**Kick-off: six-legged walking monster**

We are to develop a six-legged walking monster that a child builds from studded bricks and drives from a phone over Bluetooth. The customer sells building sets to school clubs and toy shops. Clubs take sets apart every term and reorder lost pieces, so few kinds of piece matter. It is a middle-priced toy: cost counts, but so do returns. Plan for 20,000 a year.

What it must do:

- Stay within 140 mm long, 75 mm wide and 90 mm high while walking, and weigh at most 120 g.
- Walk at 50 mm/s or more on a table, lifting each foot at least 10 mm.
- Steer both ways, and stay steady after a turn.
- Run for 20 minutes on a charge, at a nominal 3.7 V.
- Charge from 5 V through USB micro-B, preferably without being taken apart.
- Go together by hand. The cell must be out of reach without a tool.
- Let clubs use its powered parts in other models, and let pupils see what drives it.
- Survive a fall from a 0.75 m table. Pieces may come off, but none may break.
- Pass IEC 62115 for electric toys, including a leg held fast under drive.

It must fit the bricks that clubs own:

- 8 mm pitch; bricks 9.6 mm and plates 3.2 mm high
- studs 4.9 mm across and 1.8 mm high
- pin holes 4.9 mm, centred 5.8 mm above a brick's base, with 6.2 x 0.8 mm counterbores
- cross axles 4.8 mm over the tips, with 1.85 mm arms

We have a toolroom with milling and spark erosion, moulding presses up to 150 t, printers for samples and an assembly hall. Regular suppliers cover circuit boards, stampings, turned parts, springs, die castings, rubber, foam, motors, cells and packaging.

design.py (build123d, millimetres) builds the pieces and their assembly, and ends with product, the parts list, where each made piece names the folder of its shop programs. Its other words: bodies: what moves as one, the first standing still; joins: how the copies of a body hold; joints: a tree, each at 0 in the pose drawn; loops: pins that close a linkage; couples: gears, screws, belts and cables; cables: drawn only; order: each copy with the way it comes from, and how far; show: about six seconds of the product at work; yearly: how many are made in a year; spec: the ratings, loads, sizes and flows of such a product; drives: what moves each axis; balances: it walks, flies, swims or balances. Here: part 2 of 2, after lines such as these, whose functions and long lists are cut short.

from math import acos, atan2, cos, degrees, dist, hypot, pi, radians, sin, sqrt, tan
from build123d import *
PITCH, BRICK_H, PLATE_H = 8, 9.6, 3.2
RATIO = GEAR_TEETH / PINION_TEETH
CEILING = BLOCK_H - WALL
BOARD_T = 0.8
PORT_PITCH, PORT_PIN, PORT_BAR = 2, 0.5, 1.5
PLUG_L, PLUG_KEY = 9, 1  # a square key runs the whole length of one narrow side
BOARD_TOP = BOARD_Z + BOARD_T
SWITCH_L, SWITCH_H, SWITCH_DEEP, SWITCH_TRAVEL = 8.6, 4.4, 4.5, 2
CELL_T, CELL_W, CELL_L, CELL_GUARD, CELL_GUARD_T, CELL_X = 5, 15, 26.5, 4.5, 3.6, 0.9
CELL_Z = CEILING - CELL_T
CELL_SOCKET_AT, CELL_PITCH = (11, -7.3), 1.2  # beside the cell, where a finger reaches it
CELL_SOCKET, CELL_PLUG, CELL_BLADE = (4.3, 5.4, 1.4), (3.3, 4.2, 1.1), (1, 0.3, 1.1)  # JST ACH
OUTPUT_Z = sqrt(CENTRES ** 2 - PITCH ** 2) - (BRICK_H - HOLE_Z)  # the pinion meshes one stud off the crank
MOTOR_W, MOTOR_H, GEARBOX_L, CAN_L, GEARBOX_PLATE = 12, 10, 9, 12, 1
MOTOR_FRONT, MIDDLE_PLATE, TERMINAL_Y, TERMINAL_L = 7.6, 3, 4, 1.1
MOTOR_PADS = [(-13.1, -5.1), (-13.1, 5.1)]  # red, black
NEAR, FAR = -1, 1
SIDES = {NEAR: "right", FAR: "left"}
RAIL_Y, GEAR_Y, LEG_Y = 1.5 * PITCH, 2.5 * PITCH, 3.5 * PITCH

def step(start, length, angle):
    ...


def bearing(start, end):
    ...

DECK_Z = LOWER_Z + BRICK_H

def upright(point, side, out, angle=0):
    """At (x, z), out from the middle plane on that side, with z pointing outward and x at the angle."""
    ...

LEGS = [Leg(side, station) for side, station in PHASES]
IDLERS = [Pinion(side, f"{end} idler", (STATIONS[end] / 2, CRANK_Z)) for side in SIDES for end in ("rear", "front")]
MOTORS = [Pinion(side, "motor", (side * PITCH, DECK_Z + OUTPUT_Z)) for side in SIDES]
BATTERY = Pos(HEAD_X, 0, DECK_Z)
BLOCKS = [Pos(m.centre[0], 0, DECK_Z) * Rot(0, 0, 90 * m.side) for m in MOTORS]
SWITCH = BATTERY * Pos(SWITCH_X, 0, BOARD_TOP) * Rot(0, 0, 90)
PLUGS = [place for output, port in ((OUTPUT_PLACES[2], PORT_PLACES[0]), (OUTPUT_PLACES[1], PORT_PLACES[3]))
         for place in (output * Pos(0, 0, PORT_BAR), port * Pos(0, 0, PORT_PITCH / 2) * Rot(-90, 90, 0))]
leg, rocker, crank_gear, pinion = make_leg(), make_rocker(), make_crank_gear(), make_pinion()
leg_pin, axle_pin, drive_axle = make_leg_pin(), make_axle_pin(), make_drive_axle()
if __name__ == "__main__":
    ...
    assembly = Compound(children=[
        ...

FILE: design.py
        *[upright(g.crank, g.side, RAIL_Y, g.phase - 45) * axle_pin for g in LEGS],  # Axle pin
        *[upright(p.centre, p.side, RAIL_Y, p.angle) * axle_pin for p in IDLERS],  # Axle pin
        *[upright(g.crank, g.side, GEAR_Y, g.phase - 45) * crank_gear for g in LEGS],  # Crank gear
        *[upright(g.pivot, g.side, 2 * PITCH, 90) * leg_pin for g in LEGS],  # Pivot pin
        *[upright(g.pivot, g.side, GEAR_Y, bearing(g.pivot, g.top)) * rocker for g in LEGS],  # Rocker
        *[upright(g.pin, g.side, 3 * PITCH, g.phase + 90) * leg_pin for g in LEGS],  # Leg pin
        *[upright(g.top, g.side, 3 * PITCH, bearing(g.pivot, g.top) + 90) * leg_pin for g in LEGS],  # Leg pin
        *[upright(g.top, g.side, LEG_Y, bearing(g.top, g.pin)) * leg for g in LEGS],  # Leg
    ])


def made(folder, material, finish, **more):
    return {"folder": folder, "material": material, "finish": finish, **more}


def bought(name, material, finish, grams):
    return {"bought": name, "material": material, "finish": finish, "grams": grams}


def at(point, side, out):
    return [point[0], side * out, point[1]]


def copies(name, *numbers):
    return [f"{name}-{n}" for n in numbers]


def put(names, way=(0, 0, 1), travel=12):
    return {"put": names, "from": list(way), "travel": travel}


def wire(d, finish, points):
    """A fixed wire through (point, direction) pairs."""
    return {"d": d, "finish": finish, "through": [["frame", list(point), list(Vector(way).normalized())] for point, way in points]}


def placed(place, points):
    return [((place * Pos(point)).position, (place * Pos(way)).position - place.position) for point, way in points]


def lead(d, colours, start, way, end, turns, steps):
    """The two wires of a lead from plug to plug, along a way given from the deck, twisted so many whole turns."""
    (first, up, across), (last, back, target) = [(*placed(plug, [((0, 0, PLUG_L), (0, 0, 1))])[0], plug.x_axis.direction) for plug in (start, end)]
    path = Edge.make_spline([first, *[Vector(x, y, DECK_Z + z) for x, y, z in way], last], [up, -back], scale=False)
    frames = []
    for k in range(steps + 1):
        along = path % (k / steps)
        across = (across - along * across.dot(along)).normalized()
        frames.append((path @ (k / steps), across, along.cross(across)))
    twist = degrees(atan2(target.dot(frames[-1][2]), target.dot(frames[-1][1]))) + 360 * turns
    rates = [min(k, steps - 1 - k, 10) for k in range(steps)]  # the twist eases off toward the plugs
    wires = []
    for colour, begin in zip(colours, (0, 180)):
        swings = [step((0, 0), PORT_PITCH / 2, begin + twist * sum(rates[:k]) / sum(rates)) for k in range(steps + 1)]
        points = [centre + u * a + v * b for (centre, u, v), (a, b) in zip(frames, swings)]
        ways = [up, *[after - before for before, after in zip(points, points[2:])], -back]
        wires.append(wire(d, colour, zip(points, ways)))
    return wires


LIME, YELLOW, BLACK, WHITE = "#a6d40c plastic", "#fbd30a plastic", "#15171c plastic", "#f6f6f2 plastic"
LIGHT_GREY, DARK_GREY, BLUE, RED = "#c3c8cc plastic", "#4b5c62 plastic", "#0a93e6 plastic", "#e62a1a plastic"
ACETAL = "acetal (POM)"
MOTOR_NAME = "micro metal gear motor N10, 3.7 V, 300 rpm, 0.5 A stalled, 3 mm D shaft cut to 3.5 long"
CELL_NAME = "lithium polymer pouch cell 501525, 3.7 V, 150 mAh, 10 C, with protection board, 10k NTC thermistor on the pouch and three leads"
SWITCH_NAME = "slide switch SPDT, 8.6 x 4.4, 2 mm travel, lever cut to 1 mm, right angle"
OUTPUT_NAME = "pin header 1x2, 2 mm pitch, straight, 8 mm pins, 2 A"
PORT_NAME = "pin header 1x2, 2 mm pitch, angled, surface mount, 2 A"
AXIS = [0, 1, 0]  # positive turns of the cranks walk forward

bodies, joints, loops, couples, joins = {"frame": []}, [], [], [], []
for n, m in enumerate(MOTORS, 1):
    bodies[m.name] = [f"Motor shaft-{n}", f"Coupling-{n}", f"Drive axle-{n}", f"Pinion-{4 + n}"]
    joints.append({"name": m.name, "type": "hinge", "on": "frame", "moves": m.name, "at": at(m.centre, m.side, MOTOR_FRONT), "axis": AXIS})
    couples.append({"follows": f"{SIDES[m.side]} middle crank", "drive": m.name, "ratio": -1 / RATIO, "between": [f"Crank gear-{3 * n - 1}", f"Pinion-{4 + n}"]})
    joins += [[f"Coupling-{n}", f"Motor shaft-{n}", "press"], [f"Drive axle-{n}", f"Coupling-{n}", "press"], [f"Pinion-{4 + n}", f"Drive axle-{n}", "press"],
              [f"Motor base-{n}", f"Motor case-{n}", "snap"], [f"Motor board-{n}", f"Motor case-{n}", "press"],
              *[[pins, f"Motor board-{n}", "solder"] for pins in copies("Port pins", 3 * n - 2, 3 * n - 1, 3 * n)]]
for n, p in enumerate(IDLERS, 1):
    side, end, _ = p.name.split()
    middle = 2 if p.side == NEAR else 5
    bodies[p.name] = [f"Pinion-{n}", f"Axle pin-{6 + n}"]
    joints.append({"name": p.name, "type": "hinge", "on": "frame", "moves": p.name, "at": at(p.centre, p.side, RAIL_Y), "axis": AXIS})
    couples += [{"follows": p.name, "drive": f"{side} middle crank", "ratio": -RATIO, "between": [f"Pinion-{n}", f"Crank gear-{middle}"]},
                {"follows": f"{side} {end} crank", "drive": p.name, "ratio": -1 / RATIO, "between": [f"Crank gear-{middle + (1 if end == 'front' else -1)}", f"Pinion-{n}"]}]
    joins.append([f"Pinion-{n}", f"Axle pin-{6 + n}", "press"])
for n, g in enumerate(LEGS, 1):
    crank, shank, link = f"{g.name} crank", f"{g.name} leg", f"{g.name} rocker"
    bodies |= {crank: [f"Crank gear-{n}", f"Axle pin-{n}", f"Leg pin-{n}"], shank: [f"Leg-{n}"], link: [f"Rocker-{n}", f"Leg pin-{6 + n}"]}
    joints += [{"name": crank, "type": "hinge", "on": "frame", "moves": crank, "at": at(g.crank, g.side, RAIL_Y), "axis": AXIS},
               {"name": shank, "type": "hinge", "on": crank, "moves": shank, "at": at(g.pin, g.side, LEG_Y), "axis": AXIS},
               {"name": link, "type": "hinge", "on": "frame", "moves": link, "at": at(g.pivot, g.side, GEAR_Y), "axis": AXIS}]
    loops.append({"between": [shank, link], "at": at(g.top, g.side, LEG_Y), "axis": AXIS})
    joins += [[f"Crank gear-{n}", f"Axle pin-{n}", "press"], [f"Leg pin-{n}", f"Crank gear-{n}", "snap"], [f"Leg pin-{6 + n}", f"Rocker-{n}", "snap"],
              [f"Pivot pin-{n}", f"Top rail-{1 if g.side == NEAR else 2}", "snap"], [f"Rocker-{n}", f"Pivot pin-{n}", "snap"], [f"Leg-{n}", f"Leg pin-{n}", "snap"]]
bodies["switch lever"] = ["Switch lever-1", "Switch slider-1"]
joints.append({"name": "power switch", "type": "slide", "on": "frame", "moves": "switch lever", "at": list((SWITCH * Pos(0, -SWITCH_DEEP / 2, SWITCH_H / 2)).position),
               "axis": AXIS, "range": [0, SWITCH_TRAVEL], "holds_by": ["Switch lever-1", "Switch body-1"]})
for n in (1, 2):  # studs
    joins += [[f"Lower rail-{n}", under, "press"] for under in ("Jaw plate-1", "Tie plate-1")]
    joins += [[over, f"Lower rail-{n}", "press"] for over in ("Motor base-1", "Motor base-2", "Battery base-1")]
    joins += [[f"Top rail-{n}", under, "press"] for under in ("Motor case-1", "Motor case-2", "Battery cover-1")]
    joins += [[f"Fang tile-{n}", "Jaw plate-1", "press"], [f"Eye-{n}", "Battery cover-1", "press"]]
joins += [["Spacer brick-1", "Tie plate-1", "press"], ["Motor base-1", "Spacer brick-1", "press"],
          ["Cell pad-1", "Control board-1", "glue"], ["Cell-1", "Cell pad-1", "glue"],
          *[[part, "Control board-1", "solder"] for part in ("Charge socket-1", "Cell socket-1", "Switch body-1", *copies("Output pins", 1, 2, 3))],
          ["Cell plug-1", "Cell socket-1", "press"],
          *[[f"Plug-{n}", pins, "press"] for n, pins in enumerate(("Output pins-3", "Port pins-1", "Output pins-2", "Port pins-4"), 1)]]

DOWN = (0, 0, -1)
order = []
for n, m in enumerate(MOTORS, 1):
    order += [
        {"group": f"port board {n}", "steps": [{"put": [f"Motor board-{n}"]}, *[put([f"Port header-{k}", f"Port pins-{k}"], DOWN) for k in range(3 * n - 2, 3 * n + 1)]]},
        # The board, with its two wires on, lies on the motor; the wires are soldered to the terminals in the open, and the case goes over both
        {"group": f"wired motor {n}", "steps": [{"put": [f"Gear motor-{n}", f"Motor shaft-{n}"]}, put([f"Coupling-{n}"], (0, m.side, 0)), put([f"@port board {n}"])]},
        {"group": f"motor block {n}", "steps": [{"put": [f"Motor base-{n}"]}, put([f"@wired motor {n}"]), put([f"Motor case-{n}"], travel=20)]}]
for n, side in enumerate(SIDES):  # the rail lies on its inner face, so that the bench backs the heads while the gears go on
    out, cranks, idlers = (0, side, 0), range(3 * n + 1, 3 * n + 4), (2 * n + 1, 2 * n + 2)
    order += [
        {"group": f"gear train {n + 1}", "steps": [{"put": [f"Lower rail-{n + 1}"]}, put(copies("Axle pin", *cranks, *[6 + k for k in idlers]), (0, -side, 0), 18),
                                                   put(copies("Pinion", *idlers), out), put(copies("Crank gear", *cranks), out)]},
        {"group": f"motor pinion {n + 1}", "steps": [{"put": [f"Drive axle-{n + 1}"]}, put([f"Pinion-{5 + n}"], out)]}]
order += [
    {"group": "controller", "steps": [{"put": ["Control board-1"]}, put(["Charge socket-1", "Cell socket-1"]), put(["Switch body-1", "Switch lever-1"]),
                                      *[put([f"Output header-{k}", f"Output pins-{k}"]) for k in (1, 2, 3)], put(["Cell pad-1"]), put(["Cell-1"]), put(["Cell plug-1"], travel=3)]},
    # The cover lies on its face, so that the slider stays in its window
    {"group": "battery block", "steps": [{"put": ["Battery cover-1"]}, {"put": ["Switch slider-1"], "path": [[-2, 0, 0], [0, 0, -14]]}, put(["@controller"], DOWN, 20),
                                         put(["Battery base-1"], DOWN), put(copies("Case screw", 1, 2), DOWN, 16)]},
    {"put": ["Jaw plate-1"]}, put(["@gear train 1"]), put(["@gear train 2"]), put(["Tie plate-1"], DOWN), put(["Spacer brick-1"], travel=16), put(["Fang tile-1"]), put(["Fang tile-2"]),
    put(["@motor block 1"]), put(["@motor block 2"], travel=25), put(["Plug-2"], (-1, 0, 0)), put(["Plug-4"], (1, 0, 0)),
    put(["@battery block"], travel=25), put(copies("Plug", 1, 3)), put(copies("Eye", 1, 2)), put(copies("Top rail", 1, 2))]
for n, side in enumerate(SIDES):
    out, legs = (0, side, 0), range(3 * n + 1, 3 * n + 4)
    order += [put([f"@motor pinion {n + 1}"], out, 14), put(copies("Pivot pin", *legs), out), put(copies("Rocker", *legs), out),
              put(copies("Leg pin", *legs, *[6 + k for k in legs]), out), put(copies("Leg", *legs), out)]

# Supply rails
#   VBUS: 5 V, 0.2 A from the charge socket to the charger, which gives the cell 150 mA and watches the thermistor in its wrap.
#   VBAT: 3.7 V, 1.5 A at most from the protected cell, by its red and black leads and a keyed 2 A plug; the white lead is the thermistor's.
#   VM: VBAT behind a 4 A transistor that the slide switch turns on; off, it stops the drivers and the radio. 1 A with both motors stalled.
#   3V0: 3 V, 20 mA from the regulator on VM, for the radio controller and the drivers' logic.
# Motors, each 0.5 A stalled, on a 1.8 A H-bridge, 2 A pins and wires of 24 to 30 AWG
#   right side: rear block, third output, purple and yellow lead; left side: front block, second output, orange lead; the first output is spare.
#   Inside a block, a red and a black wire run from the port board to the motor's terminals. The motors have no brakes or encoders.
#   A PTC fuse on that board, just over the can, holds 0.2 A and trips from 0.4 A: the rated load takes 0.16 A, a held leg 0.46 A.
#   The control board measures each output's current and switches it off above 0.25 A, after a starting delay: on a low cell a held leg takes only 0.37 A.
TWISTED_D, FLAT_D, INNER_D = 1.7, 1.1, 0.7
BACK_WAY = [(26.6, 3.4, 24.6), (21, 1.6, 28.6), (13, 0.3, 29.4), (-8, 0, 29.6), (-21, 0, 29.6), (-27.6, 0, 27.6), (-29.6, 0, 22.8), (-27, 0, 17.8)]
LOOP_WAY = [(27, -5.1, 22.8), (26.3, -4.4, 26.8), (28.9, -1.3, 29.2), (33.1, 0.5, 26.2), (31.6, -0.5, 20.6), (25.4, 0.1, 17.6)]
cables = [*lead(TWISTED_D, ("#b79bd9 plastic", YELLOW), PLUGS[0], BACK_WAY, PLUGS[1], 10, 88),
          *lead(FLAT_D, ("#f08a3c plastic", "#f3a5c0 plastic"), PLUGS[2], LOOP_WAY, PLUGS[3], 0, 24)]
behind, board_face = MOTOR_FRONT - GEARBOX_L - CAN_L - 0.65, CEILING - BOARD_T
for block in BLOCKS:
    (red_x, red_y), (black_x, black_y) = MOTOR_PADS
    cables += [wire(INNER_D, RED, placed(block, [((red_x, red_y, board_face), (-0.3, 0, -1)), ((behind, -5.5, 12.5), DOWN), ((behind, -5.5, 9), DOWN), ((behind, -2.1, 5.6), (0, 1, 0)),
                                                 ((behind, 0.6, 5.6), (0, 1, 0)), ((behind, TERMINAL_Y, OUTPUT_Z - 0.9), (0, 0, 1))])),
               wire(INNER_D, BLACK, placed(block, [((black_x, black_y, board_face), (-0.3, 0, -1)), ((behind, 2, 13.6), (0, -1, -0.1)), ((behind, -1.4, 13.5), (0, -1, 0)),
                                                   ((behind, -TERMINAL_Y, OUTPUT_Z + 0.9), DOWN)]))]
for k, colour in zip((1, 0, -1), (RED, BLACK, WHITE)):
    plug_x, plug_y = CELL_SOCKET_AT[0] - CELL_SOCKET[0] / 2, CELL_SOCKET_AT[1] + k * CELL_PITCH
    cables.append(wire(INNER_D, colour, placed(BATTERY, [((-3.5 - 0.5 * k, -11.2 + k, CELL_Z + (CELL_T - CELL_GUARD_T) / 2), DOWN), ((-1 - 0.5 * k, -9.8 + k, 11.4), (1, 0.6, 0)),
                                                         ((4.5, plug_y - 0.2, 10.4), (1, 0.15, -0.4)), ((plug_x, plug_y, BOARD_TOP + 0.85), (1, 0, 0))])))

product = {
    "name": "Six-legged walking monster of studded bricks",
    "yearly": 20000,
    "pieces": {
        "Leg": made("leg", "ABS", LIME),
        "Rocker": made("rocker", "ABS", YELLOW),
        "Crank gear": made("crank_gear", "ABS", DARK_GREY),
        "Pinion": made("pinion", ACETAL, DARK_GREY),
        "Leg pin": made("leg_pin", ACETAL, LIGHT_GREY),
        "Pivot pin": made("leg_pin", ACETAL, BLACK),
        "Axle pin": made("axle_pin", ACETAL, LIGHT_GREY),
        "Drive axle": made("drive_axle", ACETAL, LIGHT_GREY),
        "Top rail": made("top_rail", "ABS", BLACK),
        "Lower rail": made("lower_rail", "ABS", BLACK),
        "Jaw plate": made("jaw_plate", "ABS", BLACK),
        "Tie plate": made("tie_plate", "ABS", BLACK),
        "Spacer brick": made("spacer_brick", "ABS", LIME),
        "Fang tile": made("fang_tile", "ABS", WHITE),
        "Eye": made("eye", "ABS", RED),
        "Battery cover": made("battery_cover", "ABS", BLUE),
        "Switch slider": made("switch_slider", "ABS", BLACK),
        "Battery base": made("battery_base", "PC", "clear"),
        "Control board": made("control_board", "FR4", "green plastic"),
        "Cell pad": made("cell_pad", "foam", "black foam"),
        "Motor case": made("motor_case", "PC", "clear"),
        "Motor base": made("motor_base", "PC", "clear"),
        "Motor board": made("motor_board", "FR4", "green plastic"),
        "Coupling": made("coupling", ACETAL, WHITE),
        "Gear motor": bought(MOTOR_NAME, "steel", "zinc steel", 7.5),
        "Motor shaft": bought(MOTOR_NAME, "steel", "steel", 0.9),
        "Cell": bought(CELL_NAME, "foil pouch, lithium polymer", "silver foil", 4),
        "Cell socket": bought("JST ACH socket BM03B, 3 poles, 1.2 mm pitch, surface mount, 2 A", "lcp, with tinned brass tabs", "white plastic", 0.04),
        "Cell plug": bought("JST ACH keyed crimp plug, 3 poles, 2 A, on the cell's leads", "pbt", "white plastic", 0.03),
        "Charge socket": bought("USB micro-B socket, flanged, surface mount, 5 V, 1.8 A", "steel", "nickel", 0.25),
        "Switch body": bought(SWITCH_NAME, "zinc steel", "zinc steel", 0.37),
        "Switch lever": bought(SWITCH_NAME, "pom", "black plastic", 0.03),
        "Output header": bought(OUTPUT_NAME, "pa6 or pbt, glass-filled", "black plastic", 0.02),
        "Output pins": bought(OUTPUT_NAME, "brass, gold flash", "gold", 0.05),
        "Port header": bought(PORT_NAME, "pa6 or pbt, glass-filled", "black plastic", 0.02),
        "Port pins": bought(PORT_NAME, "brass, gold flash", "gold", 0.03),
        "Plug": bought("keyed crimp plug 1x2, 2 mm pitch, 2 A, on its lead", "pa6", "black plastic", 0.2),
        "Case screw": {"bought": "TAPPING 1.7x6"},
    },
    "bodies": bodies, "joins": joins, "joints": joints, "loops": loops, "couples": couples,
    # Through 3 to 1 a side has 24 mN m, 81 stalled behind the PTC, at 100 rpm; lifting the body and friction ask about 12. The motor's ratings are those of its class
    "drives": [{"joint": m.name, "by": [f"Gear motor-{n}", f"Motor shaft-{n}"], "rated": 0.008, "peak": 0.027, "speed": 1800} for n, m in enumerate(MOTORS, 1)],
    "balances": True,
    "cables": cables,
    "order": order,
    "show": [{"move": {"right motor": -2160, "left motor": -2160}, "seconds": 2.4, "steady": True},
             {"move": {"right motor": -4320, "left motor": 0}, "seconds": 2.4, "steady": True},
             {"move": {"right motor": -5400, "left motor": -1080}, "seconds": 1.2, "steady": True}],
    "spec": {"grams": 105, "volts": 3.7},  # the mass is an estimate from like parts
}
